**Product:** a shoulder-worn robot arm that holds and hands over tools

**Who and why**
- Our ceiling fitters work alone and need a third hand to pass a tool or take it back.
- We build our own site equipment and repair it ourselves: 5 arms a year.

**What it must do**
- Carry 0.3 kg at 500 mm or more from its shoulder joint.
- Work overhead, ahead and to the right; shoulder movements at 60°/s.
- Hold unlike tool handles, 20 to 60 mm thick, without changing grippers.
- Take commands while both the wearer's hands are busy. Our site laptop runs speech and path planning over USB.
- Keep working while the wearer leans up to 20°.
- Run an hour of intermittent work per charge, at 11.1 V nominal; our chargers give 12.6 V, 2 A.

**Wearer**
- Complete mass: 3.55 kg at most.
- Fits a body 195 mm deep from chest to upper back, measured over a jacket.
- Goes on and off without passing over the helmet.

**Safety and surroundings**
- Keep clear of helmet and trunk; near them the hand moves at 250 mm/s at most.
- Without power it holds its pose and tool, yet yields to a 25 N push on the hand.
- Finger gaps of 25 mm where the arm folds (ISO 13854).
- Survives a 30 N downward knock on the hand.
- Indoor sites, plaster dust.

**Cost and making**
- Parts and labour under €8,000 each; tooling under €2,000 in all.
- We have a general workshop: welding, machining, woodwork, printers, an electronics bench. Local firms cast, mould, cut sheet, form tube, cut gears and coat.

**Design reasoning**

**What 0.3 kg costs at half a metre**

I set 270 mm from the lift axis to the elbow, 180 mm on to the wrist and 105 mm to the middle of the grip. That is 555 mm straight, against 500 asked. Allowing 0.32 kg for the hand, hand and load alone ask 9.81 × (0.3 × 0.555 + 0.32 × 0.51) = 3.2 N·m at the lift. With tube, elbow and forearm I estimate 5.3 N·m. The knock adds 30 × 0.555 = 16.7 N·m, so the structure must bear 22 N·m.

Five axes do the work: swing, lift, elbow, forearm roll and wrist. Four would reach the same points, but without the roll the wrist could tilt a handle in one plane only.

The lift decides the drives. Bus servos suit the price, because each brings motor, gears, driver and encoder; five strain-wave drives would take most of €8,000. But the large servo is rated at 3.2 N·m, and the lift still asks 3.6 N·m with a spring helping. So the lift gets a 12 V motor on a 32 mm planetary gearbox, 318:1, lying along the lift's own axis. The gearbox is rated at 12 N·m, the whole drive at 8. At 60°/s the motor turns at 333 rad/s, and at 21 mN·m per ampere that is 7.0 V of the 11.1 V, which leaves 4.1 V for load.

The spring serves the brake more than the motor. It has 3 mm wire, 54 mm mean diameter and six turns: 206,000 × 3⁴ / (64 × 54 × 6) = 805 N·mm per radian. Wound 119° with the arm level, it gives 1.7 N·m. The motor's 20 mN·m brake holds 20 × 318 = 6.4 N·m against the 3.6 N·m left.

The other axes take servos with power-off brakes:

- Elbow: 9.81 × (0.3 × 0.285 + 0.32 × 0.24 + 0.14 × 0.14 + 0.3 × 0.025) = 1.9 N·m, against 3.2 rated and 15 mN·m × 270 = 4.1 held.
- Wrist: 9.81 × (0.3 × 0.105 + 0.32 × 0.06) = 0.5 N·m, against 0.9 rated and 1.25 held.
- Roll: the same 0.5 N·m with the wrist bent, against 0.6 rated and 1.0 held.
- Swing: gravity acts only when the wearer leans. I estimate 5.9 × sin 20° = 2.0 N·m, against 2.3 rated through a 24:48 gear pair.

**Keeping knocks out of the gears**

Small servos have small output bearings, so the main joints get their own. Swing and lift each have the same set: two 6805 bearings with centres 20 mm apart, preloaded by a wave spring. With the arm's sideways offset the swing sees about 23 N·m, or 23 / 0.020 = 1,150 N on each bearing. The elbow fork runs in two 6706 bearings 50 mm apart, and the elbow servo's own screws are tightened last, so it gives torque only. A small 685 bearing inside the swing pinion takes the tooth force.

The upper arm is a 38 mm aluminium tube with a 1 mm wall. At the collar's mouth the knock gives 30 × 471 = 14,100 N·mm on 887 mm³ of turned-down section, 16 MPa. With the weight it is at most 22,000 / 887 = 25 MPa, and three times that, 75 MPa, beside a screw hole; 6061-T6 yields at 276. Strength asks for no heavier wall.

Swing, lift and elbow have hard stops 2 to 4° beyond their ranges, in blind ways or inside the dome, where no finger reaches. From weight and knock, the lift's 5 mm pin at 18.75 mm radius sees at most 22 / 0.01875 = 1,170 N, or 60 MPa in shear.

**Getting into it past a helmet**

A closed yoke would have to go over the head, and a hinged chest band would leave one half hanging while the wearer looks for the other. Instead the whole chest piece comes off forward. Two 25 mm rods stand ahead of the saddles, and their ends taper 1:10 into slit acetal liners, so they enter with 2.4 mm of play. A snap button holds each, and a lever then clamps it. The wearer puts the yoke on from behind, with the arm parked upright. Chest pad and back pad stand 195 mm apart.

An arm held forward tips the yoke about the front edge of its shoulder pads, 40 mm ahead of the shoulder line. With the knock that is about 20 N·m. The two straps pull down 175 mm behind that edge but also 29 mm ahead of it, at 28° to the vertical, so together they need 20 / (0.146 × cos 28°) = 155 N. They won't share it evenly, so I take 120 N for each.

Battery, pump, valves and boards sit in a box on the left shoulder. A pump at the hand would spare an air tube, but its 227 g would add 0.227 × 9.81 × 0.5 = 1.1 N·m at the lift.

**Holding any handle**

Two hard jaws need a shape for each tool. One large granular ball must be pressed hard onto the tool, which is awkward when a person is holding it out. I use three 50 mm rubber tips filled with ground coffee. They close softly, then vacuum locks the grains. One servo turns a crank that moves all three. Near a closed grip the tips move inward 25 mm per radian of crank, so 0.6 N·m gives 0.6 / (3 × 0.025) = 8 N each. Without power the servo's brake keeps the pinch and shut valves keep the vacuum.

**Commands, and keeping off the head**

Pedals tie a fitter to one spot. Glasses with a rangefinder, an inertial sensor and a microphone let him look and speak. The controller is to keep elbow, forearm, hand and tool out of a fixed ball round the helmet and a box round the trunk. A separate guard processor reads the encoders and can open the stop circuit, as can the stop button or a pulled glasses plug. Each parts every brake coil from ground.

**Five a year**

Moulds for the shells would swallow the €2,000, so these are printed: saddle, tray and motor cover in PA12, which takes melted-in inserts; dome, elbow covers, forearm and hand in resin. Only the tip skins need a mould. Sheet metal pieces are laser-cut 5052. Bearing housings are turned or milled in 6061, each seat in one set-up with the face, rim or holes that locate it. The joint shafts and swing wheel are 7075, the pinion steel. Clips, clamp blocks and elbow brackets each serve both sides.

A 14 mm loom carries leads and air tube behind the neck to the elbow. From its right clip 820 mm hang free, and the raised arm takes 710 mm.

I build the swing unit first and lower it into the saddle, then join the yoke. Turret, lift, tube, elbow, forearm and hand follow; the box closes last. The lift lever goes on with the shaft run to 119°, where the spring is slack. For service it comes off with the arm upright, where the spring gives only 0.4 N·m.

**Against the brief**

- Payload and reach: met by calculation, 0.3 kg at 555 mm, if the tool's weight is centred in the grip. More than about 35 mm beyond that, it overloads the roll drive.
- Working area: met, with 95° outward swing and lift from 35° down to upright.
- 60°/s: to be tested under load.
- Handles: sizes met, as the tips open from a 9 mm to a 70 mm circle; the hold on each shape is to be tested.
- Hands-free commands: to be tested; the programs aren't written.
- 20° lean: to be tested. I estimate 2.0 N·m on the swing against 2.3 rated, which leaves little for friction and the loom's drag.
- Supply: met, 11.1 V. One hour: to be tested; 11.1 × 3.5 = 39 Wh allows 39 W on average at most, and a diode in the charge line keeps the pack from filling completely.
- Mass: missed. I estimate 4.0 kg against 3.55; drives, pack and pump alone weigh 1.26 kg. Even without the 227 g pump it would be 3.8 kg, so before release I ask the buyer: is 4.0 kg plus the finger covers and the yielding hand mount acceptable, or may payload or reach shrink? In that case the yoke must get lighter too, as the next smaller servo at lift, elbow, swing and wrist saves only 268 + 77 + 51 + 13 = 409 g, against 450 g, the covers and the mount.
- Body depth: met, 195 mm between the pads, with no reserve. Donning past the helmet: met in layout, as without the chest piece 2 × 116 = 232 mm lie open to the front between the saddles; to be tried on people.
- Head and trunk, 250 mm/s: to be tested. Nothing measures where the head is, so the fixed ball costs working space.
- Holding without power: to be tested; the brake torques are ratings I ask of suppliers.
- Yielding at 25 N: missed in two directions. With the arm stretched level I estimate (6.4 + 3.6) / 0.555 = 18 N upward, 5 N downward and 11 N sideways, plus gear friction. But a push straight back along the arm passes 128 mm from the swing axis and needs about 6 / 0.128 = 47 N. And folded 120°, the hand is only 145 mm out from the lift axis, and with the wrist's axis upright a vertical push needs about 6.4 / 0.145 = 44 N. The hand needs a mount that gives way in both directions too.
- 25 mm finger gap: missed at the wrist, which closes to about 2 mm at full bend, and inside the elbow fork, where the roll servo passes the elbow servo with 28 − 20 = 8 mm. The front block does keep 25 mm from the upper arm at full fold. Before anyone wears the arm, wrist and elbow fork need stiff covers that keep fingers out at every angle and form no closing gap of their own; their shape, the room for the leads, and what they cost in bend and weight have to be worked out.
- 30 N knock: the upper tube bears it; the other machined parts have yet to be calculated, and gears and printed parts are to be tested.
- Dust: to be tested. The elbow and roll bearings are shielded, but no joint has a shaft seal. The 6805 and 685 bearings are listed without shields, and must be changed to sealed ones.
- Cost and tooling: not costed. Parts, labour and the skin mould must be priced against €8,000 and €2,000 before release.

Wrist and grip servos sit in resin, which sheds heat badly, so I limit them to 50 °C and let the arm rest on its brakes. The model still lacks the finger covers, the yielding hand mount and the sealed bearings, and it still has the heavier yoke and the larger servos.

design.py (build123d, millimetres) builds the pieces and their assembly, and ends with product, the parts list, where each made piece names the folder of its shop programs. Part 1 of 4:

FILE: design.py
"""Shoulder-worn a yoke, five axes and a three-ball jamming hand."""
import functools
from collections import namedtuple
from math import acos, atan2, cos, degrees, hypot, pi, radians, sin, sqrt, tan

from build123d import *


# ---- skeleton and pose (+x is the wearer's left, -y forward)
SHOULDER_Z = 257.2  # the saddles' undersides above the lowest point of the straps
SWING_X, LIFT_Z, ARM_PLANE = 200, 92, 108
UPPER_L, FORE_OFFSET, WRIST_X = 270, 20, 180
CARRY = 12  # the elbow is clocked on the tube, so that the forearm folds in below the chin
SWING_RANGE, ELBOW_RANGE = (-95, 25), (0, 120)  # folded, the fork stays 25 clear of the upper arm (ISO 13854, fingers)
LIFT, BEND, TWIST, TIP_R = 31, 61, 14, 31  # as drawn: upper arm down, elbow, roll, radius of the tips' centres

# ---- threads
PITCH = {2: 0.4, 2.5: 0.45, 3: 0.5, 4: 0.7, 5: 0.8}
CLEAR = {2: 2.2, 2.5: 2.7, 3: 3.4, 4: 4.5, 5: 5.5}
INSERT_L = {2: 4, 2.5: 4, 3: 4, 4: 6, 5: 7}
DOWEL_DEPTH = 5
EDGE, LEAD_IN = 0.4, 0.3  # chamfers of turned pieces, and of milled and printed bores

# ---- yoke
ROD_X, ROD_D, ROD_PROUD = 154, 25, 10  # the rods' axes are level with the saddles' undersides
ROD_L, ROD_ROUND, ROD_BORE, ROD_SINK, ROD_SEAT, ROD_SCREW_Y, LUG_R, LUG_L = 76, 35, (18, 73.5), 10, 9.5, (-34, -22), 15, 25
ROD_TAPER, LINER_D, LINER_FLANGE, LINER_SLIT = 1 / 10, 27, (28.6, 1.2), 2  # the rod's tip enters its liner with 2.4 of play
CATCH_D, CATCH_PLAY, CATCH_TOP, CATCH_STRIP, CATCH_LEGS, CATCH_SPREAD = 5, 0.5, 14.3, (6, 0.5), (19, 24), 18
PLATE_Y, PLATE_T, PLATE_TILT = 68, 3, 7
PLATE_OUTLINE = [(-39, 26), (-86, -26), (-86, -57), (-26, -57), (-14, -39), (16, -39), (16, 26)]
PLATE_PAD_OUTLINE = [(-42, 31), (-92, -24), (-92, -58), (4, -58), (12, -40), (12, -28), (-16, -28), (-16, 16), (12, 16), (12, 31)]
BLOCK_W, BLOCK_TOP, BLOCK_BOTTOM, BLOCK_T, BLOCK_STEP, SLIT, LEVER_V = 32, 21, -36, 14, (5, 4), 1.5, 17
BLOCK_HOLES = [(-10, -23), (10, -23)]
CLIP_AT, CLIP_W, CLIP_UP, CLIP_DOWN, CLIP_T, CLIP_RIB = (-50, -44), 36, 16, 11, 5, (4, 2.5)
CLIP_HOLES = [(x, -6) for x in (-12, 0, 12)]
BAND_T, BAND_HALF, BAND_R, BAND_BACK_R, BAND_TURN, BAND_FLAT = 2, 134, 260, 90, 12, 3
PAD_T, SADDLE_PAD_T = 8, 10
CHEST_PAD = (-88, -33, -21)  # bottom, top at the ends, top in the middle
STRAP_AT, STRAP_ANGLE, STRAP_W, STRAP_T, STRAP_SLOT = (110, -72), 28, 25, 1, (27, 4)  # slots for 25 mm webbing
BUCKLE_FROM, BUCKLE_TO, STRAP_DROP, STRAP_TAIL = 32, 82, 100, 38
LADDER, STRAP_SPARE = (87, 90.5, 96), 80  # the buckle's adjuster: its second slot and its end; the tail to pull
BRIDGE_Y, BRIDGE_T, BRIDGE_R, BRIDGE_ARM, BRIDGE_TOE, BRIDGE_PAD_T = 135, 3, 24, (119, 157), 16, 6  # 195 from chest pad to back pad
BRIDGE_HOLES, LOOM_CLIP_X, LOOM_CLIP_Z, LOOM_CLIP_T = [(126, 33), (150, 33)], 60, -48, 2
BRIDGE_EYES = [(0, -58, 20), (30, -58, 20), (58, -63, 14), (82, -60, 22), (132, -42, 20)]  # x, z, diameter
SADDLE_IN, SADDLE_W, SADDLE_D, SADDLE_H, WALL = 116, 130, 80, 50, 2
WEB_T = 2.5

# ---- box on the left shoulder
BOX_BACK, BOX_H, BOX_LIP, BOX_SIDE, BOX_CHEEK, BOX_RAKE, COVER_T, COVER_BACK = 61, 83, 36, 2.5, 3, 8, 1, 68
BOX_PANEL, BOX_PANEL_T = ((-37, 56), (8, 74), 4), 1.4  # the sides are thinner within a frame
COVER_HOLES = [(-57, -30), (57, -30), (-57, 64), (57, 64)]
PACK, PACK_AT, PACK_PAD_T = (68, 19, 56), (19, -28, 24), 4
PUMP_AT, PUMP_HOLES, MOUNT_T = (-34, 20, 9), [(x, y) for x in (46, 80) for y in (-21, 21)], 3
MANIFOLD_AT, MANIFOLD_H, MANIFOLD_HALF, MANIFOLD_FOOT, MANIFOLD_HOLES = (-55, 0, 8), 14, 6, (15.5, 4), [(11.5, 2), (11.5, 20)]
PORT_THREAD, PORT_DEPTH = (5, 4), 7
VALVE_NOSE, VALVE_BORE, VALVE_PILOT = (3.5, 10), (3.7, 10.4), (3.5, 11)
O_RING, O_GROOVE, O_RING_Z = (2, 1), (2.1, 1.3), -8.5  # the ring is squeezed by a fifth
LOWER_GALLERY, UPPER_GALLERY = (0, 3, 3), (2, 8.7, 4)  # across, up, the plug's thread; the upper one passes beside the valves' noses, above their O-rings
PORT_Y = {"pump": -3, "hold": 7, "vent": 18, "sensor": 28, "arm": 37}
BOARD, BOARD_X, BOARD_Y, BOARD_Z, BOARD_NOTCH = (59, 75, 1.6), 31.5, 20, 51, (9, 34)
BOARD_HOLES = [(x, y) for x in (-26, 26) for y in (-34, 34)]
POWER_PLUGS = {"pack": (-13, -24), "charge": (17.8, -33.5), "elbow": (-20.5, 23.5), "hand": (-4.5, 24), "swing": (11.8, 24), "hold": (-16, -11), "vent": (-16, -2),
               "link": (24, -13.5), "stop": (24, 7), "main": (24, 15.5), "pump": (24, 24.5)}
CONTROL_PLUGS = {"motor": (2, 24), "encoder": (10.5, 24), "brake": (10.5, 13), "glasses": (19, 25), "link": (-25, -13.5), "vacuum": (13, -30), "sway": (2, -30), "usb": (-11.5, 13)}
STOP_AT, STOP_HOLE, LEAD_Z, LOOM_X, BUNDLE_X, AIR_AT = (39, 21), 16.2, 64, -45, 39, (-46, 43)
LOOM_D, BUNDLE_D, PORT_D = 14, 7, 16  # a port passes a finished lead's plug, and a split grommet then shuts it
SOCKET_X, SOCKET_D = {"charge": 0, "glasses": 55}, 8
SWITCH_AT, SWITCH_HOLE, SWAY_AT, TIE_W = (43, 26), (19, 13), (-53, -28), 2.5

# ---- the bearing set that swing and lift share
RACE, SPACER_L, LIP_D, LIP_T = (25, 37, 7), 13, 33, 2  # 6805
SEAT_L = 2 * RACE[2] + SPACER_L
WAVE, WAVE_GAP = (30, 36.6, 0.45), 1.5  # a wave spring on one outer ring preloads the pair with 100 N
SHAFT_FLANGE, SHAFT_BORE, SHAFT_PCD, SHAFT_DOWEL, SHAFT_TAP = (28, 8), 13, 19, 3, 8
HOUSING_PCD, HOUSING_D, HOUSING_NECK, HOUSING_TAP, PILOT = 42.5, 48.5, 41, 7, 1

# ---- swing
MODULE, WHEEL_Z, PINION_Z, GEAR_W, BACKLASH, WHEEL_H = 1, 48, 24, 6, 0.08, 16
WHEEL_EYE_D, WHEEL_EYE_PCD = 5, 33.5
GEAR_CENTRES = MODULE * (WHEEL_Z + PINION_Z) / 2
PINION_RACE, PINION_SEAT = (5, 11, 5), 2.5  # 685
STEADY_H, STEADY_TOE, STEADY_R, STEADY_SEAT, STEADY_SINK, STEADY_EYE = 13.2, 3, 14.5, 4, 5, ((-24, 0), 15)
STEADY_OUTLINE, STEADY_HOLES = [(6, -4), (-13, -14), (-35, -14), (-35, 14), (-13, 14), (6, 4)], [(x, y) for x in (-17, -31) for y in (-10, 10)]
ROOT_T, ROOT_SINK, ROOT_HOLES = 5, (10, 1), [(x, y) for x in (-25, 25) for y in (-20, 20)]  # M5 on 50 x 40
ROOT_OUTLINE = [(-32, -27), (32, -27), (42, -21), (72, -21), (83, -13), (83, 13), (72, 21), (42, 21), (32, 27), (-32, 27)]
STOP_R, STOP_SEAT, STOP_CUTTER = 25, 5.02, 6  # the 5 mm stop pins are bonded with retaining compound
FOOT_WAY, FOOT_WAY_DEPTH, FOOT_R, FOOT_FAN = (-SWING_RANGE[1] - 2, 2 - SWING_RANGE[0]), 4.4, 30.5, 15  # the fan reaches so many degrees past the way's ends
FOOT_W, FOOT_T, FOOT_SINK, FOOT_SINK_D, POST_HOLE_Y = 32, 6, 2, 6, 10
FOOT_Z = SADDLE_H + SHAFT_FLANGE[1]

# ---- lift
POST_AT, POST_T, POST_D, POST_RECESS, POST_TAP, POST_RIM_TAP = 58, 8, 49, 1.5, 7.5, 5
GEARBOX, MOTOR, MOTOR_NOSE, BRAKE, ENCODER, GEARBOX_PCD, GEARBOX_PILOT, LIFT_RATIO = (32, 62), (26, 52), (12, 4), (20, 12), (16, 7), 26, (21, 2), 318
DRIVE_D, DRIVE_L, KEY, KEY_L, KEYWAY_R, COUPLING_T, COUPLING_HUB = 8, 28, 2, 22, 5, 5.5, 15  # DIN 6885 key
TUBE_COVER_D, TUBE_COVER_L, TUBE_COVER_LAP, TUBE_COVER_SEAM = 53, 138, 7.5, 54
NECK_WALL, COVER_RIB, TUBE_COVER_WALL = 3, (2, 14), 1.4
FITTING, FITTING_PCD, FITTING_BORE, FITTING_HOLE, FITTING_TAP, LEAD_OFF = (34, 13), 29, 24, 16, 5, 34
LIFT_FLANGE, STOP_COLLAR, STOP_PIN_R = (64, 4), 4, 18.75
LIFT_RANGE = (-35, 90)
STOP_WAY = (LIFT_RANGE[0] - 2.5, LIFT_RANGE[1] + 2.5)
SPRING_WIRE, SPRING_R, SPRING_TURNS, SPRING_PITCH, SPRING_BEND, SPRING_LEGS, SPRING_PRELOAD = 3, 27, 6, 3.9, 5, (11, 11), 150
SPRING_SEAT = (61, 11)  # the step of the housing that holds the spring's fixed leg
LEVER_T, LEVER_L, LEVER_W, LEVER_HUB_R, LEVER_BORE, LEVER_TAP, COLLAR_HOLE_X = 8, 56, 32, 25, 12, 9.5, 10
LEVER_EYE_D, LEVER_EYE_R, LEVER_EYE_ANGLES = 8, 19.5, (60, 90, 145)
DOME_R, DOME_IN, DOME_OUT, DOME_EDGE, DOME_WALL, DOME_PCD = 66, 34, 60, 22, 1.5, 80
HOUSING_AT = POST_AT + POST_T
SHOULDER_AT = HOUSING_AT - POST_RECESS + SPACER_L + SEAT_L
LEVER_Z = SHOULDER_AT + SHAFT_FLANGE[1] - PILOT - ARM_PLANE

# ---- upper arm and elbow
COLLAR_D, COLLAR_L, COLLAR_BASE, COLLAR_PIN = 45, 28, 4, 20
COLLAR_NOSE, COLLAR_GROOVE, COLLAR_GROOVE_Z = (42, 3.5), (44, 1), 14
TUBE_D, TUBE_WALL, TUBE_HOLE_D = 38, 1, 3.1
TUBE_SEAT, TUBE_SEAT_L = 37.7, COLLAR_L - COLLAR_BASE + 0.5  # turned, since drawn tube strays by 0.15
PLUG_D, PLUG_HEAD, PLUG_GAP, PLUG_L, PLUG_BORE, PLUG_PIN, PLUG_SEAT = 51, 7, 0.5, 20, 29, 14, 36.4
ELBOW_RACE, BRACKET_LIP, BRACKET_R, BRACKET_FAN = (30, 37, 4), (34, 1), 27, 72  # two 6706
BRACKET_ARM_T, BRACKET_HALF, BRACKET_STEP, BRACKET_DOWEL_Y, BRACKET_WINDOW = 3, 15.5, -22, 9, ((-44, -24), (-6, 6), 4)
HUB_SHOULDER, HUB_PILOT = (32, 0.5), (14, 2)
ELBOW_STOP_R, ELBOW_STOP_D, ELBOW_WAY_W, ELBOW_WAY_DEPTH, ELBOW_WAY = 23, 4, 5, 2.5, ELBOW_RANGE[1] / 2 + 0.75
FORK_HALF, FORK_T, FORK_R, FORK_BACK = 25, 2.5, 19, -4
BLOCK_X, ELBOW_BLOCK_T, FORK_HOLE_X, FORK_HOLE_Y, SIDE_HOLE_Z, BLOCK_TAP = 50, 9, 54, 20, 7, 7
FORK_FRONT = BLOCK_X + ELBOW_BLOCK_T
BLOCK_BEVEL, BLOCK_EYE_D, BLOCK_EYE_R = 4, 9, 16.5
LOOM_AT, LEAD_HOLE, LID_HOLES = (16, -32), 13, [(3, -23), (42, -37)]
SIDE_T, SIDE_EAR, SIDE_SCREW, SIDE_GRIP, WINDOW = 2, [(22, 29.8), (9, 48), (-16, 48)], (-8, 43.5), 9.5, (33, 5, 24)
CAP_REAR, CAP_REAR_X, CAP_FRONT, CAP_WALL = (54, 43, 35), -13, (52, 27, 28, 20), 1.5
CAP_ARCH = [(29, 0), (21, 7), (-34, 7), (-56, 0)]  # in its outer rim, over the side plate's ear
TRAY_H, TRAY_WALL = 9, 1.5

# ---- forearm and wrist
FORE_D, ROLL_END = 45, 83
ROLL_RACE, ROLL_SEAT, ROLL_SPACER_L, ROLL_PCD, ROLL_TAP, ROLL_SHAFT_BORE = (20, 27, 4), 4.5, 15, 38, 9, 16.5  # two 6704
ROLL_EYE_D, ROLL_EYE_PCD, ROLL_EYE_DEPTH = 6, 36, 21
SLEEVE_D, SLEEVE_BORE, SLEEVE_END, SLEEVE_PIN, SLEEVE_PORT = 43, 40, 120, 114, 98
SPIGOT_L, NOSE_R, CHEEK_R, CHEEK_SEAT, FORE_CUFF = 12, 14, 15, 3, (0.4, 6)
FLANGE_X, FLANGE_T, HAND_PCD, HAND_SPIGOT, PASSAGE = 16, 5, 30, 20, 10  # four M3 on 30

# ---- hand
PALM_ROWS, PALM_BASE, PALM_WALL, PALM_PLATE_T, PALM_PCD = [(0, 0), (9, 8), (20, 10.5), (34, 10.5)], 9.6, 1.8, 3.5, 36  # height, swell of the lobes
GALLERY_R, GALLERY_Z, GALLERY_D, INLET_R, OUTLET_R, OUTLET_ANGLE = 9, 6.6, 2.5, 27.5, 27, -30
PIVOT_R, PIVOT_ANGLE, FINGER_L, FINGER_EYE, CRANK_R, LINK_L = 44, -60, 40, 18, 14, 39
PIN_D, BUSH, HUB_D, EYE_DEPTH, CRANK_T, LINK_T, LINK_PLAY = 4, (6, 16), 12, 6.5, 2.5, 2, 0.2
CUP_Z, CUP_T, CUP_D, CUP_FLOOR = 45, 5, 50, 3
CUP_NECK, CUP_LIP, CUP_BORE = (46, 7), (46.8, 9), 43  # under the skin
BALL_R, BALL_Z, SKIN_T, SKIN_SQUEEZE = 25, 34, 1, 0.2
TIP_TIE, TIP_TIE_Z = (4.8, 1.2), 1.5
FILTER, TIP_SHUT, TIP_OPEN = (16, 2), 29.3, 60
PALM_H = PALM_ROWS[-1][0]

# ---- glasses
GLASSES_AT, GLASSES_TURN, GLASSES_HALF, TEMPLE_L, LENS, LENS_X = (-10, -115, 198), -10, 70, 140, (48, 22), 33
CARRIER_HOLES, SENSOR_X = [(-46, 7), (46, 7)], {"range": 0, "head": 60, "voice": -60}

# ---- bought bus servos; the origin is on the output axis, at half height, and the tail points to -x
Servo = namedtuple("Servo", "nose tail width height corner horn_d horn_h pcd screw boss_d boss_h")
SWING_SERVO = Servo(11.25, 35.25, 28.5, 34, 3, 20.5, 2, 16, 2, 8, 2)
ELBOW_SERVO = Servo(13.5, 45, 33.5, 44, 4, 26, 3, 22, 2.5, 10, 2)
SMALL_SERVO = Servo(10, 24, 20, 24, 6, 16, 4, 12, 2, 5, 1)
WRIST_SERVO = SMALL_SERVO._replace(tail=30)
HORN_SINK, SERVO_PLUG, SWING_PLUG_X, ELBOW_PLUG_X, TAIL_PLUG_Z, PLUG_WAY = 2.5, 4, -26, -32, 8, 9.5  # the last is the hole that a bus plug passes
SWING_BRAKE, ELBOW_BRAKE, SMALL_BRAKE = (20, 10), (16, 10), (10, 5)  # as far as each stands out of its servo's tail
PLUG_X = -ELBOW_SERVO.tail - PLUG_GAP
BRACKET_T = BRACKET_LIP[1] + ELBOW_RACE[2]
FORK_Z = ELBOW_SERVO.height / 2 + BRACKET_T + HUB_SHOULDER[1]
TUBE_FROM = LEVER_L + COLLAR_BASE
TUBE_L = UPPER_L + PLUG_X - PLUG_HEAD - TUBE_FROM
HORN_X = BLOCK_X + SMALL_SERVO.horn_h
CRANK_Z = PALM_H + SMALL_SERVO.horn_h
LINK_Z = CRANK_Z + CRANK_T + LINK_PLAY
EYE_Z = LINK_Z + LINK_T + LINK_PLAY
HUB_Z = CRANK_Z + CRANK_T


# ======================================================================== places
# A place is a Location on the face that a hole enters; its z points out of the material.
OVER = Rot(180, 0, 0)
AHEAD = Plane(origin=(0, 0, 0), x_dir=(0, 0, 1), z_dir=(1, 0, 0)).location  # z along a link, x up
SIDES, THIRDS = (1, -1), (0, 120, 240)


def polar(r, angle):
    return r * cos(radians(angle)), r * sin(radians(angle))


def on_top(points, z=0):
    return [Pos(x, y, z) for x, y in points]


def below(points, z=0):
    return [Pos(x, y, z) * OVER for x, y in points]


def circle_of(count, pcd, start=0):
    return [polar(pcd / 2, start + k * 360 / count) for k in range(count)]


def facing(point, way):
    return Plane(origin=point, z_dir=way).location


def radial(angles, r, z):
    return [Rot(0, 0, a) * Pos(r, 0, z) * Rot(0, 90, 0) for a in angles]


def within(frame, places, out=0):
    """The places as seen from outside the frame, moved out along their own z."""
    return [frame * p * Pos(0, 0, out) for p in places]


def side(s, u=0, v=0, w=0):
    """A point of the left (1) or right (-1) shoulder bracket, u outward from its rod, in the frame of the chest band."""
    return Pos(s * ROD_X, 0) * Rot(0, 0, -s * PLATE_TILT) * Pos(s * u, v, w)


def handed(s):
    return Rot(0, 90 - 90 * s, 0)


def tail_of(servo):
    return Pos(-servo.tail, 0, 0) * Rot(0, -90, 0)


def taper_r(z):
    """The radius of a clamp rod, z ahead of its block's back face."""
    return (ROD_D - 0.03 - ROD_TAPER * z) / 2


def finger_angle(tip_r):
    """The direction of a finger, measured from the radius through its pivot."""
    return 180 - degrees(acos((PIVOT_R**2 + FINGER_L**2 - tip_r**2) / (2 * PIVOT_R * FINGER_L)))


def linkage(tip_r):
    """The crank's angle and the link's direction, measured likewise."""
    x, y = polar(FINGER_EYE, finger_angle(tip_r))
    x += PIVOT_R
    r = hypot(x, y)
    crank = degrees(atan2(y, x) - acos((CRANK_R**2 + r**2 - LINK_L**2) / (2 * CRANK_R * r)))
    cx, cy = polar(CRANK_R, crank)
    return crank, degrees(atan2(y - cy, x - cx))


YOKE = Pos(0, 0, SHOULDER_Z)
FRONT = YOKE * Pos(0, -PLATE_Y, 0) * Rot(90, 0, 0)  # x left, y up, z forward
BOX_X = SADDLE_IN + SADDLE_W / 2
BOX = YOKE * Pos(BOX_X, 0, 0)
ROOT = YOKE * Pos(-SWING_X, 0, 0)
AXLE = ROOT * Plane(origin=(0, 0, LIFT_Z), x_dir=(0, -1, 0), z_dir=(-1, 0, 0)).location  # z outward, y up
HUB = AXLE * Pos(0, 0, ARM_PLANE) * Rot(0, 0, -LIFT)
UPPER = HUB * Rot(-90, 0, 0)
KNUCKLE = UPPER * Pos(UPPER_L, 0, 0) * Rot(-CARRY, 0, 0)
ELBOW = KNUCKLE * Rot(0, 0, BEND)
FORE = ELBOW * Pos(0, -FORE_OFFSET, 0)
ROLL = FORE * Rot(TWIST, 0, 0)
WRIST = ROLL * Pos(WRIST_X, 0, 0)
HAND = WRIST * Pos(FLANGE_X + FLANGE_T, 0, 0) * AHEAD
PIVOTS = circle_of(3, 2 * PIVOT_R, PIVOT_ANGLE)
FINGERS = [HAND * Pos(x, y) * Rot(0, 0, PIVOT_ANGLE + a + finger_angle(TIP_R)) for (x, y), a in zip(PIVOTS, THIRDS)]
CUPS = [f * Pos(FINGER_L, 0, CUP_Z + CUP_T) for f in FINGERS]
CRANK = HAND * Pos(0, 0, CRANK_Z) * Rot(0, 0, PIVOT_ANGLE + linkage(TIP_R)[0])
LINKS = [HAND * Rot(0, 0, PIVOT_ANGLE + a) * Pos(*polar(CRANK_R, linkage(TIP_R)[0]), LINK_Z) * Rot(0, 0, linkage(TIP_R)[1]) for a in THIRDS]
STRAPS = [FRONT * Pos(s * STRAP_AT[0], STRAP_AT[1], BAND_T / 2) * Rot(0, 0, s * STRAP_ANGLE - 90) * Rot(90, 0, 0) for s in SIDES]  # x down the strap, y forward
GLASSES = YOKE * Pos(*GLASSES_AT) * Rot(0, 0, GLASSES_TURN)

ROD_FRONT = PLATE_Y + BLOCK_T + ROD_PROUD
ROD_SEATS = [facing((0, ROD_SEAT, -ROD_FRONT - y), (0, -1, 0)) for y in ROD_SCREW_Y]
CATCH_Z = CATCH_PLAY + CATCH_D / 2 - ROD_PROUD
CATCH_HOLE = [facing((0, ROD_D / 2, CATCH_Z), (0, 1, 0))]
CLAMP_HOLE = [facing((BLOCK_W / 2, LEVER_V, 0), (1, 0, 0))]
PLATE_TAPS = [(CLIP_AT[0] + x, CLIP_AT[1] + y) for x, y in CLIP_HOLES]
LOOM_CLIP_HOLES = [facing((s * LOOM_CLIP_X, BRIDGE_Y + BRIDGE_T, LOOM_CLIP_Z), (0, 1, 0)) for s in SIDES]
SHAFT_HOLES, SHAFT_PIN = circle_of(4, SHAFT_PCD), [polar(SHAFT_PCD / 2, 45)]
WHEEL_EYES = circle_of(4, SHAFT_PCD, 45) + circle_of(12, WHEEL_EYE_PCD)
SHAFT_ENDS = on_top(SHAFT_HOLES, SHAFT_FLANGE[1]) + below(SHAFT_HOLES, -SEAT_L)
HOUSING_HOLES = circle_of(4, HOUSING_PCD, 45)
SWING_STOP = [(STOP_R, 0)]
SWING_SERVO_HOLES = [(x, y) for x in (8, -31) for y in (-11, 11)]
SWING_PLATE_HOLES = [(GEAR_CENTRES - x, y) for x, y in SWING_SERVO_HOLES]
FOOT_HOLES, FOOT_PIN = [(-POST_AT - POST_T / 2, s * POST_HOLE_Y) for s in SIDES], [(-POST_AT - POST_T / 2, 0)]
POST_DROP = LIFT_Z - FOOT_Z - FOOT_T
POST_FEET = [facing((y, -POST_DROP, POST_T / 2), (0, -1, 0)) for _, y in FOOT_HOLES + FOOT_PIN]
COVER_ANGLES, GEARBOX_HOLES, FITTING_HOLES = (0, 90, 180), circle_of(4, GEARBOX_PCD), circle_of(3, FITTING_PCD)
POST_RIM = radial(COVER_ANGLES, POST_D / 2, POST_T / 2)
SPRING_HOLE, SPRING_L = SPRING_WIRE + 0.3, sum(SPRING_LEGS) + 2 * SPRING_BEND + SPRING_TURNS * SPRING_PITCH
SPRING_HOLE_R, SPRING_HOLE_ANGLE = hypot(SPRING_R, SPRING_BEND), degrees(atan2(SPRING_BEND, SPRING_R))
SPRING_ROOT, SPRING_TIP = [polar(SPRING_HOLE_R, SPRING_HOLE_ANGLE - LIFT)], [polar(SPRING_HOLE_R, -SPRING_HOLE_ANGLE)]
LIFT_STOP = [(-STOP_PIN_R, 0)]
LEVER_EYES = [polar(LEVER_EYE_R, s * a) for a in LEVER_EYE_ANGLES for s in SIDES]
LEVER_END = [facing((LEVER_L, y, LEVER_T / 2), (1, 0, 0)) for y in (COLLAR_HOLE_X, -COLLAR_HOLE_X, 0)]
COLLAR_HOLES = [(x, LEVER_Z + LEVER_T / 2) for x in (COLLAR_HOLE_X, -COLLAR_HOLE_X, 0)]
DOME_HOLES, TUBE_ANGLES = circle_of(3, DOME_PCD), (90, 210, 330)
COLLAR_TAPS = radial(TUBE_ANGLES, COLLAR_D / 2, COLLAR_PIN)
TUBE_HOLES = radial(TUBE_ANGLES, TUBE_D / 2, COLLAR_PIN - COLLAR_BASE) + radial([a - CARRY for a in TUBE_ANGLES], TUBE_D / 2, TUBE_L + PLUG_HEAD - PLUG_PIN)
PLUG_TAPS = radial(TUBE_ANGLES, PLUG_SEAT / 2, -PLUG_PIN)
PLUG_SCREWS = radial((0, 180), ELBOW_SERVO.height / 2, -PLUG_HEAD / 2)
PLUG_DOWELS = [screw * Pos(0, s * BRACKET_DOWEL_Y) for screw in PLUG_SCREWS for s in SIDES]
BRACKET_SCREW, BRACKET_DOWELS = [(PLUG_X - PLUG_HEAD / 2, 0)], [(PLUG_X - PLUG_HEAD / 2, s * BRACKET_DOWEL_Y) for s in SIDES]
ELBOW_FACE_HOLES = [(x, y) for x in (-26, -40) for y in (-11, 11)]
ELBOW_STOP = [polar(ELBOW_STOP_R, -ELBOW_RANGE[1] / 2)]
FORK_HOLES = [(FORK_HOLE_X, s * FORK_HOLE_Y - FORE_OFFSET) for s in SIDES]
BLOCK_ENDS = [facing((e * FORK_Z, s * FORK_HOLE_Y, FORK_HOLE_X - BLOCK_X), (e, 0, 0)) for e in SIDES for s in SIDES]
BLOCK_SIDE = [facing((s * SIDE_HOLE_Z, FORK_HALF, FORK_HOLE_X - BLOCK_X), (0, 1, 0)) for s in SIDES]
SMALL_FACE_HOLES = [(x, y) for x in (-12, -20) for y in (-6.5, 6.5)]
SMALL_SIDE_HOLES = [facing((-16, SMALL_SERVO.width / 2, z), (0, 1, 0)) for z in (-7, 7)]
ROLL_SERVO_HOLES, ROLL_HOLES = [(-x, y) for x, y in SMALL_FACE_HOLES], circle_of(4, ROLL_PCD, 45)
BLOCK_EYES = circle_of(4, 2 * BLOCK_EYE_R)[1:]
ROLL_EYES = [p for k, p in enumerate(circle_of(16, ROLL_EYE_PCD)) if k and k % 4 != 2]  # between the set screw and the four tapped holes
SLEEVE_HOLES, SLEEVE_PORTS = radial((90, 270), SLEEVE_D / 2, SLEEVE_PIN - HORN_X), radial((160, 200), SLEEVE_D / 2, SLEEVE_PORT - HORN_X)
FOREARM_INSERTS = [facing((SLEEVE_PIN - WRIST_X, s * (SLEEVE_BORE / 2 - 0.3), 0), (0, s, 0)) for s in SIDES]
HAND_HOLES, PALM_HOLES = circle_of(4, HAND_PCD, 45), circle_of(3, PALM_PCD)
GRIP_SERVO = Pos(0, 0, PALM_H - SMALL_SERVO.height / 2) * Rot(0, 0, PIVOT_ANGLE + 180)
PALM_INLET, PALM_OUTLETS = below([(INLET_R, 0)], 1), radial([OUTLET_ANGLE + a for a in THIRDS], OUTLET_R, GALLERY_Z)
CUP_PORT = below([(FINGER_L, 0)], CUP_Z)
MANIFOLD_PORTS = {name: Pos(0, y, MANIFOLD_H) for name, y in PORT_Y.items()}
VALVE_PORTS = [MANIFOLD_PORTS[name] for name in ("hold", "vent")]
MANIFOLD_ENDS = (PORT_Y["pump"] - MANIFOLD_HALF, PORT_Y["arm"] + MANIFOLD_HALF)
GALLERIES = [([facing((x, y, z), (0, s, 0))], m, abs(y - PORT_Y["hold"])) for (x, z, m), y, s in zip((LOWER_GALLERY, UPPER_GALLERY), MANIFOLD_ENDS, (-1, 1))]  # mouth, thread, depth
VENT_MOUTH = [facing((-MANIFOLD_HALF, PORT_Y["vent"], LOWER_GALLERY[1]), (-1, 0, 0))]
BOARDS = {"power": Pos(-BOARD_X, BOARD_Y, BOARD_Z), "control": Pos(BOARD_X, BOARD_Y, BOARD_Z)}
BOARD_SEATS = [p for b in BOARDS.values() for p in within(b, on_top(BOARD_HOLES))]
PUMP_SEATS = within(Pos(*PUMP_AT), on_top(PUMP_HOLES), -MOUNT_T)
MANIFOLD_SEATS = within(Pos(*MANIFOLD_AT), on_top(MANIFOLD_HOLES))
LOOM_PORT, BUNDLE_PORT, SWING_PORT = (facing((x, BOX_BACK, LEAD_Z), (0, 1, 0)) for x in (LOOM_X, BUNDLE_X, POWER_PLUGS["swing"][0] - BOARD_X))
SOCKETS = {name: facing((x, BOX_BACK, LEAD_Z), (0, 1, 0)) for name, x in SOCKET_X.items()}
AIR_PORT = facing((AIR_AT[0], BOX_BACK, AIR_AT[1]), (0, 1, 0))
SADDLE_PORT = facing((GEAR_CENTRES - SWING_PLUG_X, SADDLE_D / 2, SADDLE_H - SWING_SERVO.height / 2), (0, 1, 0))
SADDLE_BRIDGE = below([(SWING_X - x, y) for x, y in BRIDGE_HOLES])
BOX_BRIDGE = below([(x - BOX_X, y) for x, y in BRIDGE_HOLES])


def rod_inserts(x):
    return below([(x, y) for y in ROD_SCREW_Y], ROD_D / 2)


def horn_holes(servo):
    return circle_of(4, servo.pcd, 45)


# ======================================================================== features
def block(x, y, z, mode=Mode.ADD):
    with Locations((sum(x) / 2, sum(y) / 2, sum(z) / 2)):
        Box(*(abs(b - a) for a, b in (x, y, z)), mode=mode)


def pegs(places, d, z0, z1, mode=Mode.ADD):
    with Locations(*within(Pos(), places, (z0 + z1) / 2)):
        Cylinder(d / 2, abs(z1 - z0), mode=mode)


def disc(d, z0, z1, mode=Mode.ADD):
    pegs([Pos()], d, z0, z1, mode)


def bores(places, d, depth, above=0):
    pegs(places, d, above, -depth, Mode.SUBTRACT)


def recess(places, d, depth):
    """A bore with a lead-in."""
    bores(places, d, depth)
    with Locations(*within(Pos(), places, -LEAD_IN / 2)):
        Cone(d / 2, d / 2 + LEAD_IN, LEAD_IN, mode=Mode.SUBTRACT)


def drilled(places, d, depth):
    """A blind hole with the drill's point."""
    bores(places, d, depth)
    point = d / 2 / tan(radians(59))
    with Locations(*within(Pos(), places, -depth - point)):
        Cone(0, d / 2, point, align=(Align.CENTER, Align.CENTER, Align.MIN), mode=Mode.SUBTRACT)


def tapped(places, m, depth):
    drilled(places, m - PITCH[m], depth + 2 * PITCH[m])
    bores(places, m, depth)


def insert_seats(places, m, room=1.5, heat_set=False):
    """For a brass insert, bonded in resin or melted into nylon, with room beyond it for the screw's tip."""
    bores(places, m + (1 if heat_set else 1.05), INSERT_L[m], 0.5)
    bores(places, m + 0.4, INSERT_L[m] + room)


def outline(points, r=0):
    with BuildSketch() as sketch:
        with BuildLine():
            Polyline(*points, close=True)
        make_face()
        if r:
            fillet(sketch.vertices(), r)
    return sketch.sketch


def prism(sketch, z0, z1, mode=Mode.ADD, on=Plane.XY):
    extrude(on.offset(z0) * sketch, z1 - z0, dir=on.z_dir, mode=mode)


def oblong(x, y, r):
    return outline([(x[0], y[0]), (x[1], y[0]), (x[1], y[1]), (x[0], y[1])], r)


def stop_way(r, angles, width):
    """The arc that a stop pin runs in."""
    with BuildSketch() as way:
        SlotArc(Edge.make_three_point_arc(*(polar(r, a) for a in (angles[0], sum(angles) / 2, angles[1]))), width)
    return way.sketch


def stepped(start, *steps):
    """Corners (r, z) of a stepped diameter; each step is (diameter, where it ends)."""
    starts = [start, *(z for _, z in steps)]
    return [(d / 2, z) for (d, z1), z0 in zip(steps, starts) for z in (z0, z1)]


def half_section(outside, inside=(), edge=EDGE, sharp=()):
    """The half section of a turned piece, with its corners chamfered, except at the levels in sharp."""
    corners = [*outside, *(reversed(inside) if inside else [(0, outside[-1][1]), (0, outside[0][1])])]
    points = []
    for a, b, c in zip([corners[-1], *corners], corners, [*corners[1:], corners[0]]):
        back, on = Vector(a) - Vector(b), Vector(c) - Vector(b)
        if b[0] and b[1] not in sharp and on.cross(back).Z > 0 and min(back.length, on.length) > 2.2 * edge:
            points += [(b[0] + edge * v.X, b[1] + edge * v.Y) for v in (back.normalized(), on.normalized())]
        else:
            points.append(b)
    return points


def turned(section):
    revolve(Plane.XZ * outline(section), Axis.Z)


def strip(start, heading, runs, t):
    """The edge view of bent sheet, along its middle line; a run is a length, or (degrees to the left, inner radius)."""
    here, way, flanks = Vector(start), Vector(polar(1, heading)), ([], [])
    for run in runs:
        across = way.rotate(Axis.Z, 90)
        if isinstance(run, tuple):
            angle, r = run
            centre = here + across * (r + t / 2) * (1 if angle > 0 else -1)
            swung = lambda p, part: centre + (p - centre).rotate(Axis.Z, angle * part)
            for flank, s in zip(flanks, SIDES):
                flank.append(Edge.make_three_point_arc(*(swung(here + across * s * t / 2, part) for part in (0, 0.5, 1))))
            here, way = swung(here, 1), way.rotate(Axis.Z, angle)
        else:
            for flank, s in zip(flanks, SIDES):
                flank.append(Edge.make_line(here + across * s * t / 2, here + across * s * t / 2 + way * run))
            here += way * run
    ends = [Edge.make_line(flanks[0][k] @ u, flanks[1][k] @ u) for k, u in ((0, 0), (-1, 1))]
    return Face(Wire([*flanks[0], *flanks[1], *ends]))


def gear_outline(teeth):
    """Involute teeth of 20 degrees, the first centred on +x."""
    pitch_r = MODULE * teeth / 2
    base_r, root_r, tip_r = pitch_r * cos(radians(20)), pitch_r - 1.25 * MODULE, pitch_r + MODULE
    involute = lambda r: tan(acos(base_r / r)) - acos(base_r / r)
    half = lambda r: degrees((pi * MODULE - 2 * BACKLASH) / (4 * pitch_r) + involute(pitch_r) - involute(max(r, base_r)))
    foot_r = max(base_r, root_r + 0.4)
    radii, flare = (foot_r, (foot_r + tip_r) / 2, tip_r), degrees(0.2 / root_r)
    root = half(foot_r) + flare
    with BuildLine() as tooth:
        for s in SIDES:
            Line(polar(root_r, s * root), polar(foot_r, s * half(foot_r)))
            ThreePointArc(*(polar(r, s * half(r)) for r in radii))
        Line(polar(tip_r, -half(tip_r)), polar(tip_r, half(tip_r)))
        Line(polar(root_r, root), polar(root_r, 360 / teeth - root))
    return Face(Wire([edge.rotate(Axis.Z, k * 360 / teeth) for k in range(teeth) for edge in tooth.edges()]))


# ======================================================================== yoke
BAND_BOW = (BAND_R + BAND_BACK_R + BAND_T) * (1 - cos(radians(BAND_TURN))) + BAND_FLAT * sin(radians(BAND_TURN))
BAND_END = BAND_HALF - (BAND_R + BAND_BACK_R + BAND_T) * sin(radians(BAND_TURN)) - BAND_FLAT * cos(radians(BAND_TURN))
BAND_RUNS = [BAND_END, (BAND_TURN, BAND_BACK_R), BAND_FLAT, (-2 * BAND_TURN, BAND_R), BAND_FLAT, (BAND_TURN, BAND_BACK_R), BAND_END]
CHEST_PAD_RUNS = [(-2 * BAND_TURN, BAND_R - PAD_T)]
STRAP_R = BAND_T / 2
FRONT_STRAP_RUNS = [BUCKLE_FROM - 10, (-180, STRAP_R), BUCKLE_FROM - STRAP_SLOT[1], (-180, STRAP_R + 0.55 * STRAP_T), BUCKLE_FROM - 12]
STRAP_UNDER = STRAP_R + 1.55 * STRAP_T  # the side strap's middle where it passes behind its own tail
SIDE_STRAP_RUNS = [STRAP_SPARE, (-60, STRAP_T), sqrt(3) * STRAP_T, (60, STRAP_T), LADDER[0] - BUCKLE_TO - 2, (180, (STRAP_UNDER + STRAP_R - STRAP_T / 2) / 2), STRAP_DROP - BUCKLE_TO - 2,
                   (-180, (PLATE_Y + BAND_T / 2 + BRIDGE_Y + BRIDGE_T - STRAP_UNDER - STRAP_T / 2) / 2), STRAP_DROP - 2, (-180, BRIDGE_T / 2), STRAP_TAIL]
FRONT_STRAP_FROM, SIDE_STRAP_FROM = FRONT_STRAP_RUNS[0] + 2, LADDER[0] + 2 * sqrt(3) * STRAP_T + STRAP_SPARE


def strap_corner(s, across, down):
    """A point beside a strap slot, in the band's outline."""
    p = (Pos(*STRAP_AT) * Rot(0, 0, STRAP_ANGLE) * Pos(across, -down)).position
    return s * p.X, p.Y


def band_outline(spread=0):
    """spread: how much further out the flat ends lie before rolling."""
    out = lambda p: (p[0] + spread * (1 if p[0] > 0 else -1), p[1])
    top = lambda u: tuple(side(1, u, CLIP_AT[1] - 0.3).position)[:2]
    half = [out(p) for p in (top(-86), top(-15), strap_corner(1, 22.5, 9), strap_corner(1, -15, 9))]
    with BuildSketch() as sketch:
        with BuildLine():
            for s in SIDES:
                Polyline(*[(s * x, y) for x, y in half])
            for (x, y), sag in ((half[0], -7), (half[-1], 6)):
                ThreePointArc((-x, y), (0, y + sag), (x, y))
        make_face()
        fillet(sketch.vertices(), 3)
        for s in SIDES:
            with Locations(Pos(*out(strap_corner(s, 0, 0))) * Rot(0, 0, s * STRAP_ANGLE)):
                RectangleRounded(*STRAP_SLOT, 0.8, mode=Mode.SUBTRACT)
            with Locations(*[out(tuple(side(s, u, v).position)[:2]) for u, v in PLATE_TAPS]):
                Circle(CLEAR[3] / 2, mode=Mode.SUBTRACT)
    return sketch.sketch


def make_chest_band():
    with BuildPart() as band:
        prism(strip((-BAND_HALF, BAND_T / 2), 0, BAND_RUNS, BAND_T), 20, 100, on=Plane.XZ)
        prism(band_outline(), -1, 20, Mode.INTERSECT)
    return band.part


def chest_pad_outline(half):
    bottom, end, middle = CHEST_PAD
    with BuildSketch() as sketch:
        with BuildLine():
            Polyline((-half, end), (-half, bottom), (half, bottom), (half, end))
            ThreePointArc((half, end), (0, middle), (-half, end))
        make_face()
    return sketch.sketch


def make_chest_pad():
    """Its origin lies on the band's back, in the middle."""
    x, z = polar(BAND_R - PAD_T / 2, 90 + BAND_TURN)
    with BuildPart() as pad:
        loft([Pos(0, 0, level) * chest_pad_outline((BAND_R + level) * tan(radians(BAND_TURN)) + 0.1) for level in (1, -2 * PAD_T)])
        prism(strip((x, z - BAND_R), BAND_TURN, CHEST_PAD_RUNS, PAD_T), 10, 100, Mode.INTERSECT, Plane.XZ)
    return pad.part


PLATE_BORE, LINER_SEAT = LINER_D - 0.4, LINER_FLANGE[0] + 0.2


def make_shoulder_plate():
    with BuildPart() as plate:
        prism(outline(PLATE_OUTLINE, 3), -PLATE_T / 2, PLATE_T / 2)
        for points, d in (([(0, 0)], PLATE_BORE), (BLOCK_HOLES, CLEAR[4]), (PLATE_TAPS, 3)):
            bores(on_top(points, PLATE_T / 2), d, PLATE_T)
    return plate.part


def make_plate_pad():
    """Its notch clears the rod and the block's screws"""
    with BuildPart() as pad:
        prism(outline(PLATE_PAD_OUTLINE, 4), -PAD_T / 2, PAD_T / 2)
    return pad.part


def clip_outline():
    return oblong((-CLIP_W / 2, CLIP_W / 2), (-CLIP_DOWN, CLIP_UP), 1.5)


def make_band_clip():
    """Its heel stands on the shoulder plate, and its toe clamps the band."""
    with BuildPart() as clip:
        prism(clip_outline(), 0, CLIP_T + CLIP_RIB[1])
        block((-CLIP_W, CLIP_W), (-CLIP_DOWN, 0), (0, BAND_T), Mode.SUBTRACT)
        for y in ((-CLIP_DOWN, 0), (CLIP_RIB[0], CLIP_UP)):
            block((-CLIP_W, CLIP_W), y, (CLIP_T, CLIP_T + CLIP_RIB[1]), Mode.SUBTRACT)
        bores(on_top(CLIP_HOLES, CLIP_T), CLEAR[3], CLIP_T)
    return clip.part


def clamp_block_outline():
    return oblong((-BLOCK_W / 2, BLOCK_W / 2), (BLOCK_BOTTOM, BLOCK_TOP), 2)


def make_clamp_block():
    with BuildPart() as clamp:
        prism(clamp_block_outline(), -BLOCK_T / 2, BLOCK_T / 2)
        disc(LINER_D, -BLOCK_T, BLOCK_T, Mode.SUBTRACT)
        recess([Pos(0, 0, BLOCK_T / 2), Pos(0, 0, -BLOCK_T / 2) * OVER], LINER_SEAT, LINER_FLANGE[1])
        for s in SIDES:
            block((-BLOCK_W, BLOCK_W), (BLOCK_BOTTOM, BLOCK_BOTTOM + BLOCK_STEP[0]), (s * (BLOCK_T / 2 - BLOCK_STEP[1]), s * BLOCK_T), Mode.SUBTRACT)
        bores(on_top(BLOCK_HOLES, BLOCK_T / 2), 4, BLOCK_T)
        block((-SLIT / 2, SLIT / 2), (0, BLOCK_TOP), (-BLOCK_T, BLOCK_T), Mode.SUBTRACT)
        bores(CLAMP_HOLE, CLEAR[4], BLOCK_W / 2)
        bores(CLAMP_HOLE, 4, BLOCK_W)
    return clamp.part


TAPER_L = BLOCK_T + ROD_PROUD
ROD_SECTION = half_section([(taper_r(0), -ROD_L), (taper_r(0), -TAPER_L), (taper_r(TAPER_L), 0)], edge=0.8, sharp=(-TAPER_L,))
LINER_SECTION = half_section(stepped(0, LINER_FLANGE, (LINER_D - 0.03, BLOCK_T)), [(taper_r(z), z) for z in (0, BLOCK_T)], 0.2)


def make_clamp_liner():
    """The rod's tapered seat. Its flange is shut in between block and plate, and the block squeezes it onto the rod."""
    with BuildPart() as liner:
        turned(LINER_SECTION)
        block((-LINER_SLIT / 2, LINER_SLIT / 2), (0, LINER_D), (0, BLOCK_T), Mode.SUBTRACT)
    return liner.part


def make_snap_button():
    """Its origin is on the rod's axis. The liner rides over the head's ramp, and the head then stands in front of it; the free leg presses 0.2 into the bore"""
    (width, t), r, flush = CATCH_STRIP, CATCH_D / 2, taper_r(TAPER_L)
    seat = sqrt(ROD_BORE[0] ** 2 - width**2) / 2
    vee = strip((r + 1, seat - t / 2), 180, [2 * r + 2, (CATCH_SPREAD, 3 * t), CATCH_LEGS[0], (180 - 2 * CATCH_SPREAD, 3 * t), CATCH_LEGS[1]], t)
    ramp = lambda drop: outline([(r + 1, 0), (r + 1, flush - 0.6 - drop), (1 - r, CATCH_TOP - drop), (0.5 - r, CATCH_TOP - drop), (-r - 1, CATCH_TOP - 1.5 - drop), (-r - 1, 0)])
    foot = [facing((0, seat, 0), (0, 1, 0))]
    with BuildPart() as hollow:
        pegs(foot, CATCH_D - 2 * t, -2 * t, CATCH_TOP)
        prism(ramp(t), -r, r, Mode.INTERSECT, Plane.ZY)
    with BuildPart() as button:
        pegs(foot, CATCH_D, -t, CATCH_TOP)
        prism(ramp(0), -r - 1, r + 1, Mode.INTERSECT, Plane.ZY)
        prism(vee, -width / 2, width / 2, on=Plane.ZY)
        add(hollow.part, mode=Mode.SUBTRACT)
    return button.part


def make_clamp_rod():
    """With both levers loose and both snap buttons pressed, the chest piece comes off its tapers forward, and the yoke is open."""
    with BuildPart() as rod:
        turned(ROD_SECTION)
        bores(below([(0, 0)], -ROD_L), *ROD_BORE)
        bores(CATCH_HOLE, CATCH_D + 0.2, ROD_D / 2)
        block((-ROD_D, ROD_D), (-ROD_D, 0), (-ROD_L, -ROD_ROUND), Mode.SUBTRACT)  # the tang lies flush in the saddle, above the pad
        pegs(ROD_SEATS, ROD_SINK, 0, ROD_SEAT, Mode.SUBTRACT)
        bores(ROD_SEATS, CLEAR[5], ROD_D / 2)
    return rod.part

def make_clamp_lever():
    with BuildPart() as lever:
        disc(4, -26, 0)
        disc(10, 0, 21)
        loft([Pos(x, 0, z) * Plane.YZ.location * oblong((-w, w), (-t, t), t - 0.5) for x, z, w, t in ((2, 16, 4.5, 4), (18, 21, 3.5, 3), (38, 31, 4, 2.5))])
    return lever.part


def rod_lug(x):
    """Gives a saddle the half-round seat for a clamp rod"""
    mouth = [facing((x, -SADDLE_D / 2, 0), (0, -1, 0))]
    pegs(mouth, 2 * LUG_R, 0, -LUG_L)
    block((x - LUG_R, x + LUG_R), (-SADDLE_D, 0), (-LUG_R, 0), Mode.SUBTRACT)
    pegs(rod_inserts(x), 11, 1, -9.5)
    bores(mouth, ROD_D, LUG_L)
    insert_seats(rod_inserts(x), 5, 1, heat_set=True)


def make_arm_saddle():
    """Its origin is on the swing axis. The swing unit drops in from above."""
    x, y = (SWING_X - SADDLE_IN - SADDLE_W, SWING_X - SADDLE_IN), (-SADDLE_D / 2, SADDLE_D / 2)
    seats = on_top(ROOT_HOLES, SADDLE_H)
    with BuildPart() as saddle:
        prism(oblong(x, y, 5), 0, SADDLE_H)
        fillet(saddle.edges().group_by(Axis.Z)[-1], 1.5)
        prism(oblong((x[0] + WALL, x[1] - WALL), (y[0] + WALL, y[1] - WALL), 3), WALL, SADDLE_H - WALL, Mode.SUBTRACT)
        pegs(seats, 11, 0, -12)
        for hx, hy in ROOT_HOLES:
            block((hx - 1.5, hx + 1.5), (hy, (y[1] - 1) * (1 if hy > 0 else -1)), (SADDLE_H - 18, SADDLE_H - 1))
        pegs(SADDLE_BRIDGE, 10, 0, -9)
        for u, span in ((ROD_X, (y[0] + 1, -16)), *((u, (BRIDGE_TOE, y[1] - 1)) for u, _ in BRIDGE_HOLES)):  # webs carry the arm's moment to the rod and the bridge
            block((SWING_X - u - WEB_T / 2, SWING_X - u + WEB_T / 2), span, (1, SADDLE_H - 1))
        disc(MODULE * (WHEEL_Z + 2) + 2, SADDLE_H - 20, SADDLE_H, Mode.SUBTRACT)
        prism(oblong((10, GEAR_CENTRES + SWING_SERVO.tail + 1), (-14.8, 14.8), 2), SADDLE_H - 20, SADDLE_H, Mode.SUBTRACT)
        prism(oblong((GEAR_CENTRES, GEAR_CENTRES + SWING_SERVO.tail + SWING_BRAKE[1] + 0.5), (-SWING_BRAKE[0] / 2 - 0.5, SWING_BRAKE[0] / 2 + 0.5), 1), SADDLE_H - 20, SADDLE_H, Mode.SUBTRACT)
        block((SADDLE_PORT.position.X - 7, SADDLE_PORT.position.X + 7), (0, 19.5), (SADDLE_H - WALL, SADDLE_H), Mode.SUBTRACT)
        rod_lug(SWING_X - ROD_X)
        insert_seats(seats, 5, 2.5, heat_set=True)
        insert_seats(SADDLE_BRIDGE, 4, heat_set=True)
        bores([SADDLE_PORT], PORT_D, WALL)  # a finger plugs the swing servo in through it
    return saddle.part


def make_saddle_pad():
    """Its origin is under the middle of a saddle. It covers the rod's tang and screws."""
    with BuildPart() as pad:
        prism(oblong((-SADDLE_W / 2, SADDLE_W / 2), (-SADDLE_D / 2, BRIDGE_TOE - 1), 3), -SADDLE_PAD_T, 0)
    return pad.part


BRIDGE_BEND_Z = -BRIDGE_T - BRIDGE_R


def bridge_back():
    """The upright part of the bridge, seen from the front, up to its bend."""
    inner, outer = BRIDGE_ARM
    half = [(inner, BRIDGE_BEND_Z), (inner, -30), (inner - 22, -41), (0, -41), (0, -75), (70, -75), strap_corner(1, -17, 9), strap_corner(1, 24, 9), (outer, -36), (outer, BRIDGE_BEND_Z)]
    with BuildSketch() as sketch:
        for s in SIDES:
            with BuildLine():
                Polyline(*[(s * x, z) for x, z in half], close=True)
            make_face()
        fillet([v for v in sketch.vertices() if v.Y < BRIDGE_BEND_Z - 1 and abs(v.X) > 1], 4)
        for s in SIDES:
            with Locations(Pos(*strap_corner(s, 0, 0)) * Rot(0, 0, s * STRAP_ANGLE)):
                RectangleRounded(*STRAP_SLOT, 0.8, mode=Mode.SUBTRACT)
        for x, z, d in BRIDGE_EYES:
            with Locations(*[(u, z) for u in {x, -x}]):
                Circle(d / 2, mode=Mode.SUBTRACT)
    return sketch.sketch


def make_back_bridge():
    """Joins the saddles behind the neck"""
    arm = strip((BRIDGE_TOE, -BRIDGE_T / 2), 0, [BRIDGE_Y - BRIDGE_R - BRIDGE_TOE, (-90, BRIDGE_R)], BRIDGE_T)
    with BuildPart() as bridge:
        prism(bridge_back(), -BRIDGE_Y - BRIDGE_T, -BRIDGE_Y, on=Plane.XZ)
        for s in SIDES:
            prism(arm, *sorted(s * x for x in BRIDGE_ARM), on=Plane.YZ)
            bores(on_top([(s * x, y) for x, y in BRIDGE_HOLES]), CLEAR[4], BRIDGE_T)
        bores(LOOM_CLIP_HOLES, 3, BRIDGE_T)
    return bridge.part


def make_bridge_pad():
    """Under an arm of the bridge, whose screw heads lie in its holes"""
    middle, half = sum(BRIDGE_ARM) / 2, (BRIDGE_ARM[1] - BRIDGE_ARM[0]) / 2 + 2
    with BuildPart() as pad:
        prism(oblong((-half, half), (BRIDGE_TOE, BRIDGE_Y - BRIDGE_R), 3), -BRIDGE_PAD_T, 0)
        bores(on_top([(x - middle, y) for x, y in BRIDGE_HOLES]), 9, BRIDGE_PAD_T)
    return pad.part


def make_back_pad():
    with BuildPart() as pad:
        prism(oblong((-52, 52), (-22, 22), 6), 0, PAD_T)
    return pad.part


def make_front_strap():
    """A sewn loop from the band's slot to the buckle."""
    with BuildPart() as strap:
        prism(strip((FRONT_STRAP_FROM, -STRAP_R - STRAP_T / 2), 180, FRONT_STRAP_RUNS, STRAP_T), -STRAP_W / 2, STRAP_W / 2)
    return strap.part


def make_side_strap():
    """From its free tail, round the buckle's middle bar and under the arm, to a sewn loop in the bridge."""
    with BuildPart() as strap:
        prism(strip((SIDE_STRAP_FROM, -STRAP_R - STRAP_T / 2), 180, SIDE_STRAP_RUNS, STRAP_T), -STRAP_W / 2, STRAP_W / 2)
    return strap.part


def make_buckle():
    """The loaded side strap jams its own tail under the end bar."""
    with BuildPart() as buckle:
        prism(oblong((BUCKLE_FROM - 6, LADDER[2]), (-16.5, 16.5), 3), -STRAP_R, STRAP_R, on=Plane.XZ)
        prism(oblong((BUCKLE_FROM + 4, BUCKLE_TO - 4), (-16.5, 16.5), 5), -7, 4, on=Plane.XZ)
        for x in ((BUCKLE_FROM - 2, BUCKLE_FROM + 2), (BUCKLE_TO - 2, BUCKLE_TO + 2), LADDER[:2]):
            block(x, (-2, 2), (-STRAP_SLOT[0] / 2, STRAP_SLOT[0] / 2), Mode.SUBTRACT)
    return buckle.part


def make_buckle_button():
    with BuildPart() as button:
        prism(oblong((BUCKLE_FROM + 10, BUCKLE_FROM + 36), (-8, 8), 2), -9, -7, on=Plane.XZ)
    return button.part


def make_loom_clip():
    """A P-clip; its origin is under its screw hole."""
    with BuildPart() as clip:
        block((-5, 5), (-5, 14), (0, LOOM_CLIP_T))
        pegs([facing((0, 14, LOOM_D / 2 + 1.2), (1, 0, 0))], LOOM_D + 2.4, -5, 5)
        bores([facing((5, 14, LOOM_D / 2 + 1.2), (1, 0, 0))], LOOM_D, 10)
        disc(CLEAR[3], 0, LOOM_CLIP_T, Mode.SUBTRACT)
    return clip.part


# ======================================================================== box
def make_box_tray():
    half, front, inside = SADDLE_W / 2, -SADDLE_D / 2, SADDLE_W / 2 - BOX_SIDE
    flank = [(front, 0), (-front, 0), (BOX_BACK, BOX_RAKE), (BOX_BACK, BOX_H - 9), (COVER_BACK, BOX_H - 6), (COVER_BACK, BOX_H), (front, BOX_H)]
    room = [(front + WALL, WALL), (-front, WALL), (BOX_BACK - WALL, BOX_RAKE + 1.5), (BOX_BACK - WALL, BOX_H), (front, BOX_H), (front, BOX_LIP), (front + WALL, BOX_LIP)]
    cover_seats, pocket = on_top(COVER_HOLES, BOX_H), PACK_AT[1] + PACK[1] / 2 + 0.2
    with BuildPart() as tray:
        prism(outline(flank), -half, half, on=Plane.YZ)
        prism(outline(room), -inside, inside, Mode.SUBTRACT, Plane.YZ)
        prism(oblong(*BOX_PANEL), BOX_PANEL_T - half, half - BOX_PANEL_T, Mode.SUBTRACT, Plane.YZ)
        for s in SIDES:
            block((s * inside, s * half), (front - BOX_CHEEK, front), (0, BOX_H))
        for x, y in COVER_HOLES[:2]:
            prism(oblong(sorted((x - 3.5 * x / abs(x), (half - 0.5) * x / abs(x))), (y - 4, y + 4), 1), BOX_H - 9, BOX_H)
        for seat in BOARD_SEATS:
            x, y, _ = seat.position
            if y < BOARD_Y:
                pegs([seat], 7, 0, 1 - BOARD_Z)
            else:
                prism(outline([(y - 3.5, BOARD_Z), (y - 3.5, BOARD_Z - 7), (BOX_BACK - 1, BOARD_Z - 15), (BOX_BACK - 1, BOARD_Z)]), x - 3.5, x + 3.5, on=Plane.YZ)
        for x in (PACK_AT[0] - PACK[0] / 2 - 1.7, PACK_AT[0] + PACK[0] / 2 + 0.2):
            block((x, x + 1.5), (front + 1, pocket + 1.5), (1, BOX_LIP - 3))
        for x in (PACK_AT[0] - 22, PACK_AT[0] + 22):
            prism(outline([(front + 1, 1), (front + 1, PACK_AT[2]), (pocket, PACK_AT[2]), (pocket, BOARD_Z - 3), (pocket + 3, BOARD_Z - 3), (pocket + 6, 1)]), x - 1, x + 1, on=Plane.YZ)
        pegs(PUMP_SEATS, 9, 0, -4.5)
        pegs(MANIFOLD_SEATS, 8, 0, -7)
        pegs(BOX_BRIDGE, 10, 0, -8)
        for u, _ in BRIDGE_HOLES:
            prism(outline([(0, 1), (-front, 1), (56, 7.5), (12, 7.5)]), u - BOX_X - 2, u - BOX_X + 2, on=Plane.YZ)
        prism(outline([(front + 1, 1), (front + LUG_L, 1), (front + LUG_L, LUG_R), (front + 1, BOX_LIP - 3)]), ROD_X - BOX_X - WEB_T / 2, ROD_X - BOX_X + WEB_T / 2, on=Plane.YZ)
        rod_lug(ROD_X - BOX_X)
        insert_seats(cover_seats + PUMP_SEATS + MANIFOLD_SEATS, 3, 0.5, heat_set=True)
        insert_seats(BOARD_SEATS, 2.5, heat_set=True)
        insert_seats(BOX_BRIDGE, 4, 0.8, heat_set=True)
        for ports, d in (([LOOM_PORT], LOOM_D + 3), ([SWING_PORT, BUNDLE_PORT], PORT_D), ([AIR_PORT], 6), (SOCKETS.values(), SOCKET_D + 0.2)):
            bores(ports, d, WALL)
        usb = CONTROL_PLUGS["usb"][0] + BOARD_X
        block((usb - 6.5, usb + 6.5), (BOX_BACK - WALL, BOX_BACK), (BOARD_Z + 3, BOARD_Z + 13), Mode.SUBTRACT)
        with Locations((SWITCH_AT[0], BOX_BACK, SWITCH_AT[1])):
            Box(SWITCH_HOLE[0] + 0.2, 2 * WALL, SWITCH_HOLE[1] + 0.2, mode=Mode.SUBTRACT)
        for k in range(5):  # vents behind the pump
            block((8 * k - 6, 8 * k - 3), (BOX_BACK - WALL, BOX_BACK), (14, 32), Mode.SUBTRACT)
    return tray.part


COVER_HALF = SADDLE_W / 2 - BOX_SIDE - 0.3
COVER_RUNS = [COVER_BACK + SADDLE_D / 2 - 2 * COVER_T, (90, COVER_T), BOX_H - BOX_LIP - COVER_T - 0.3]
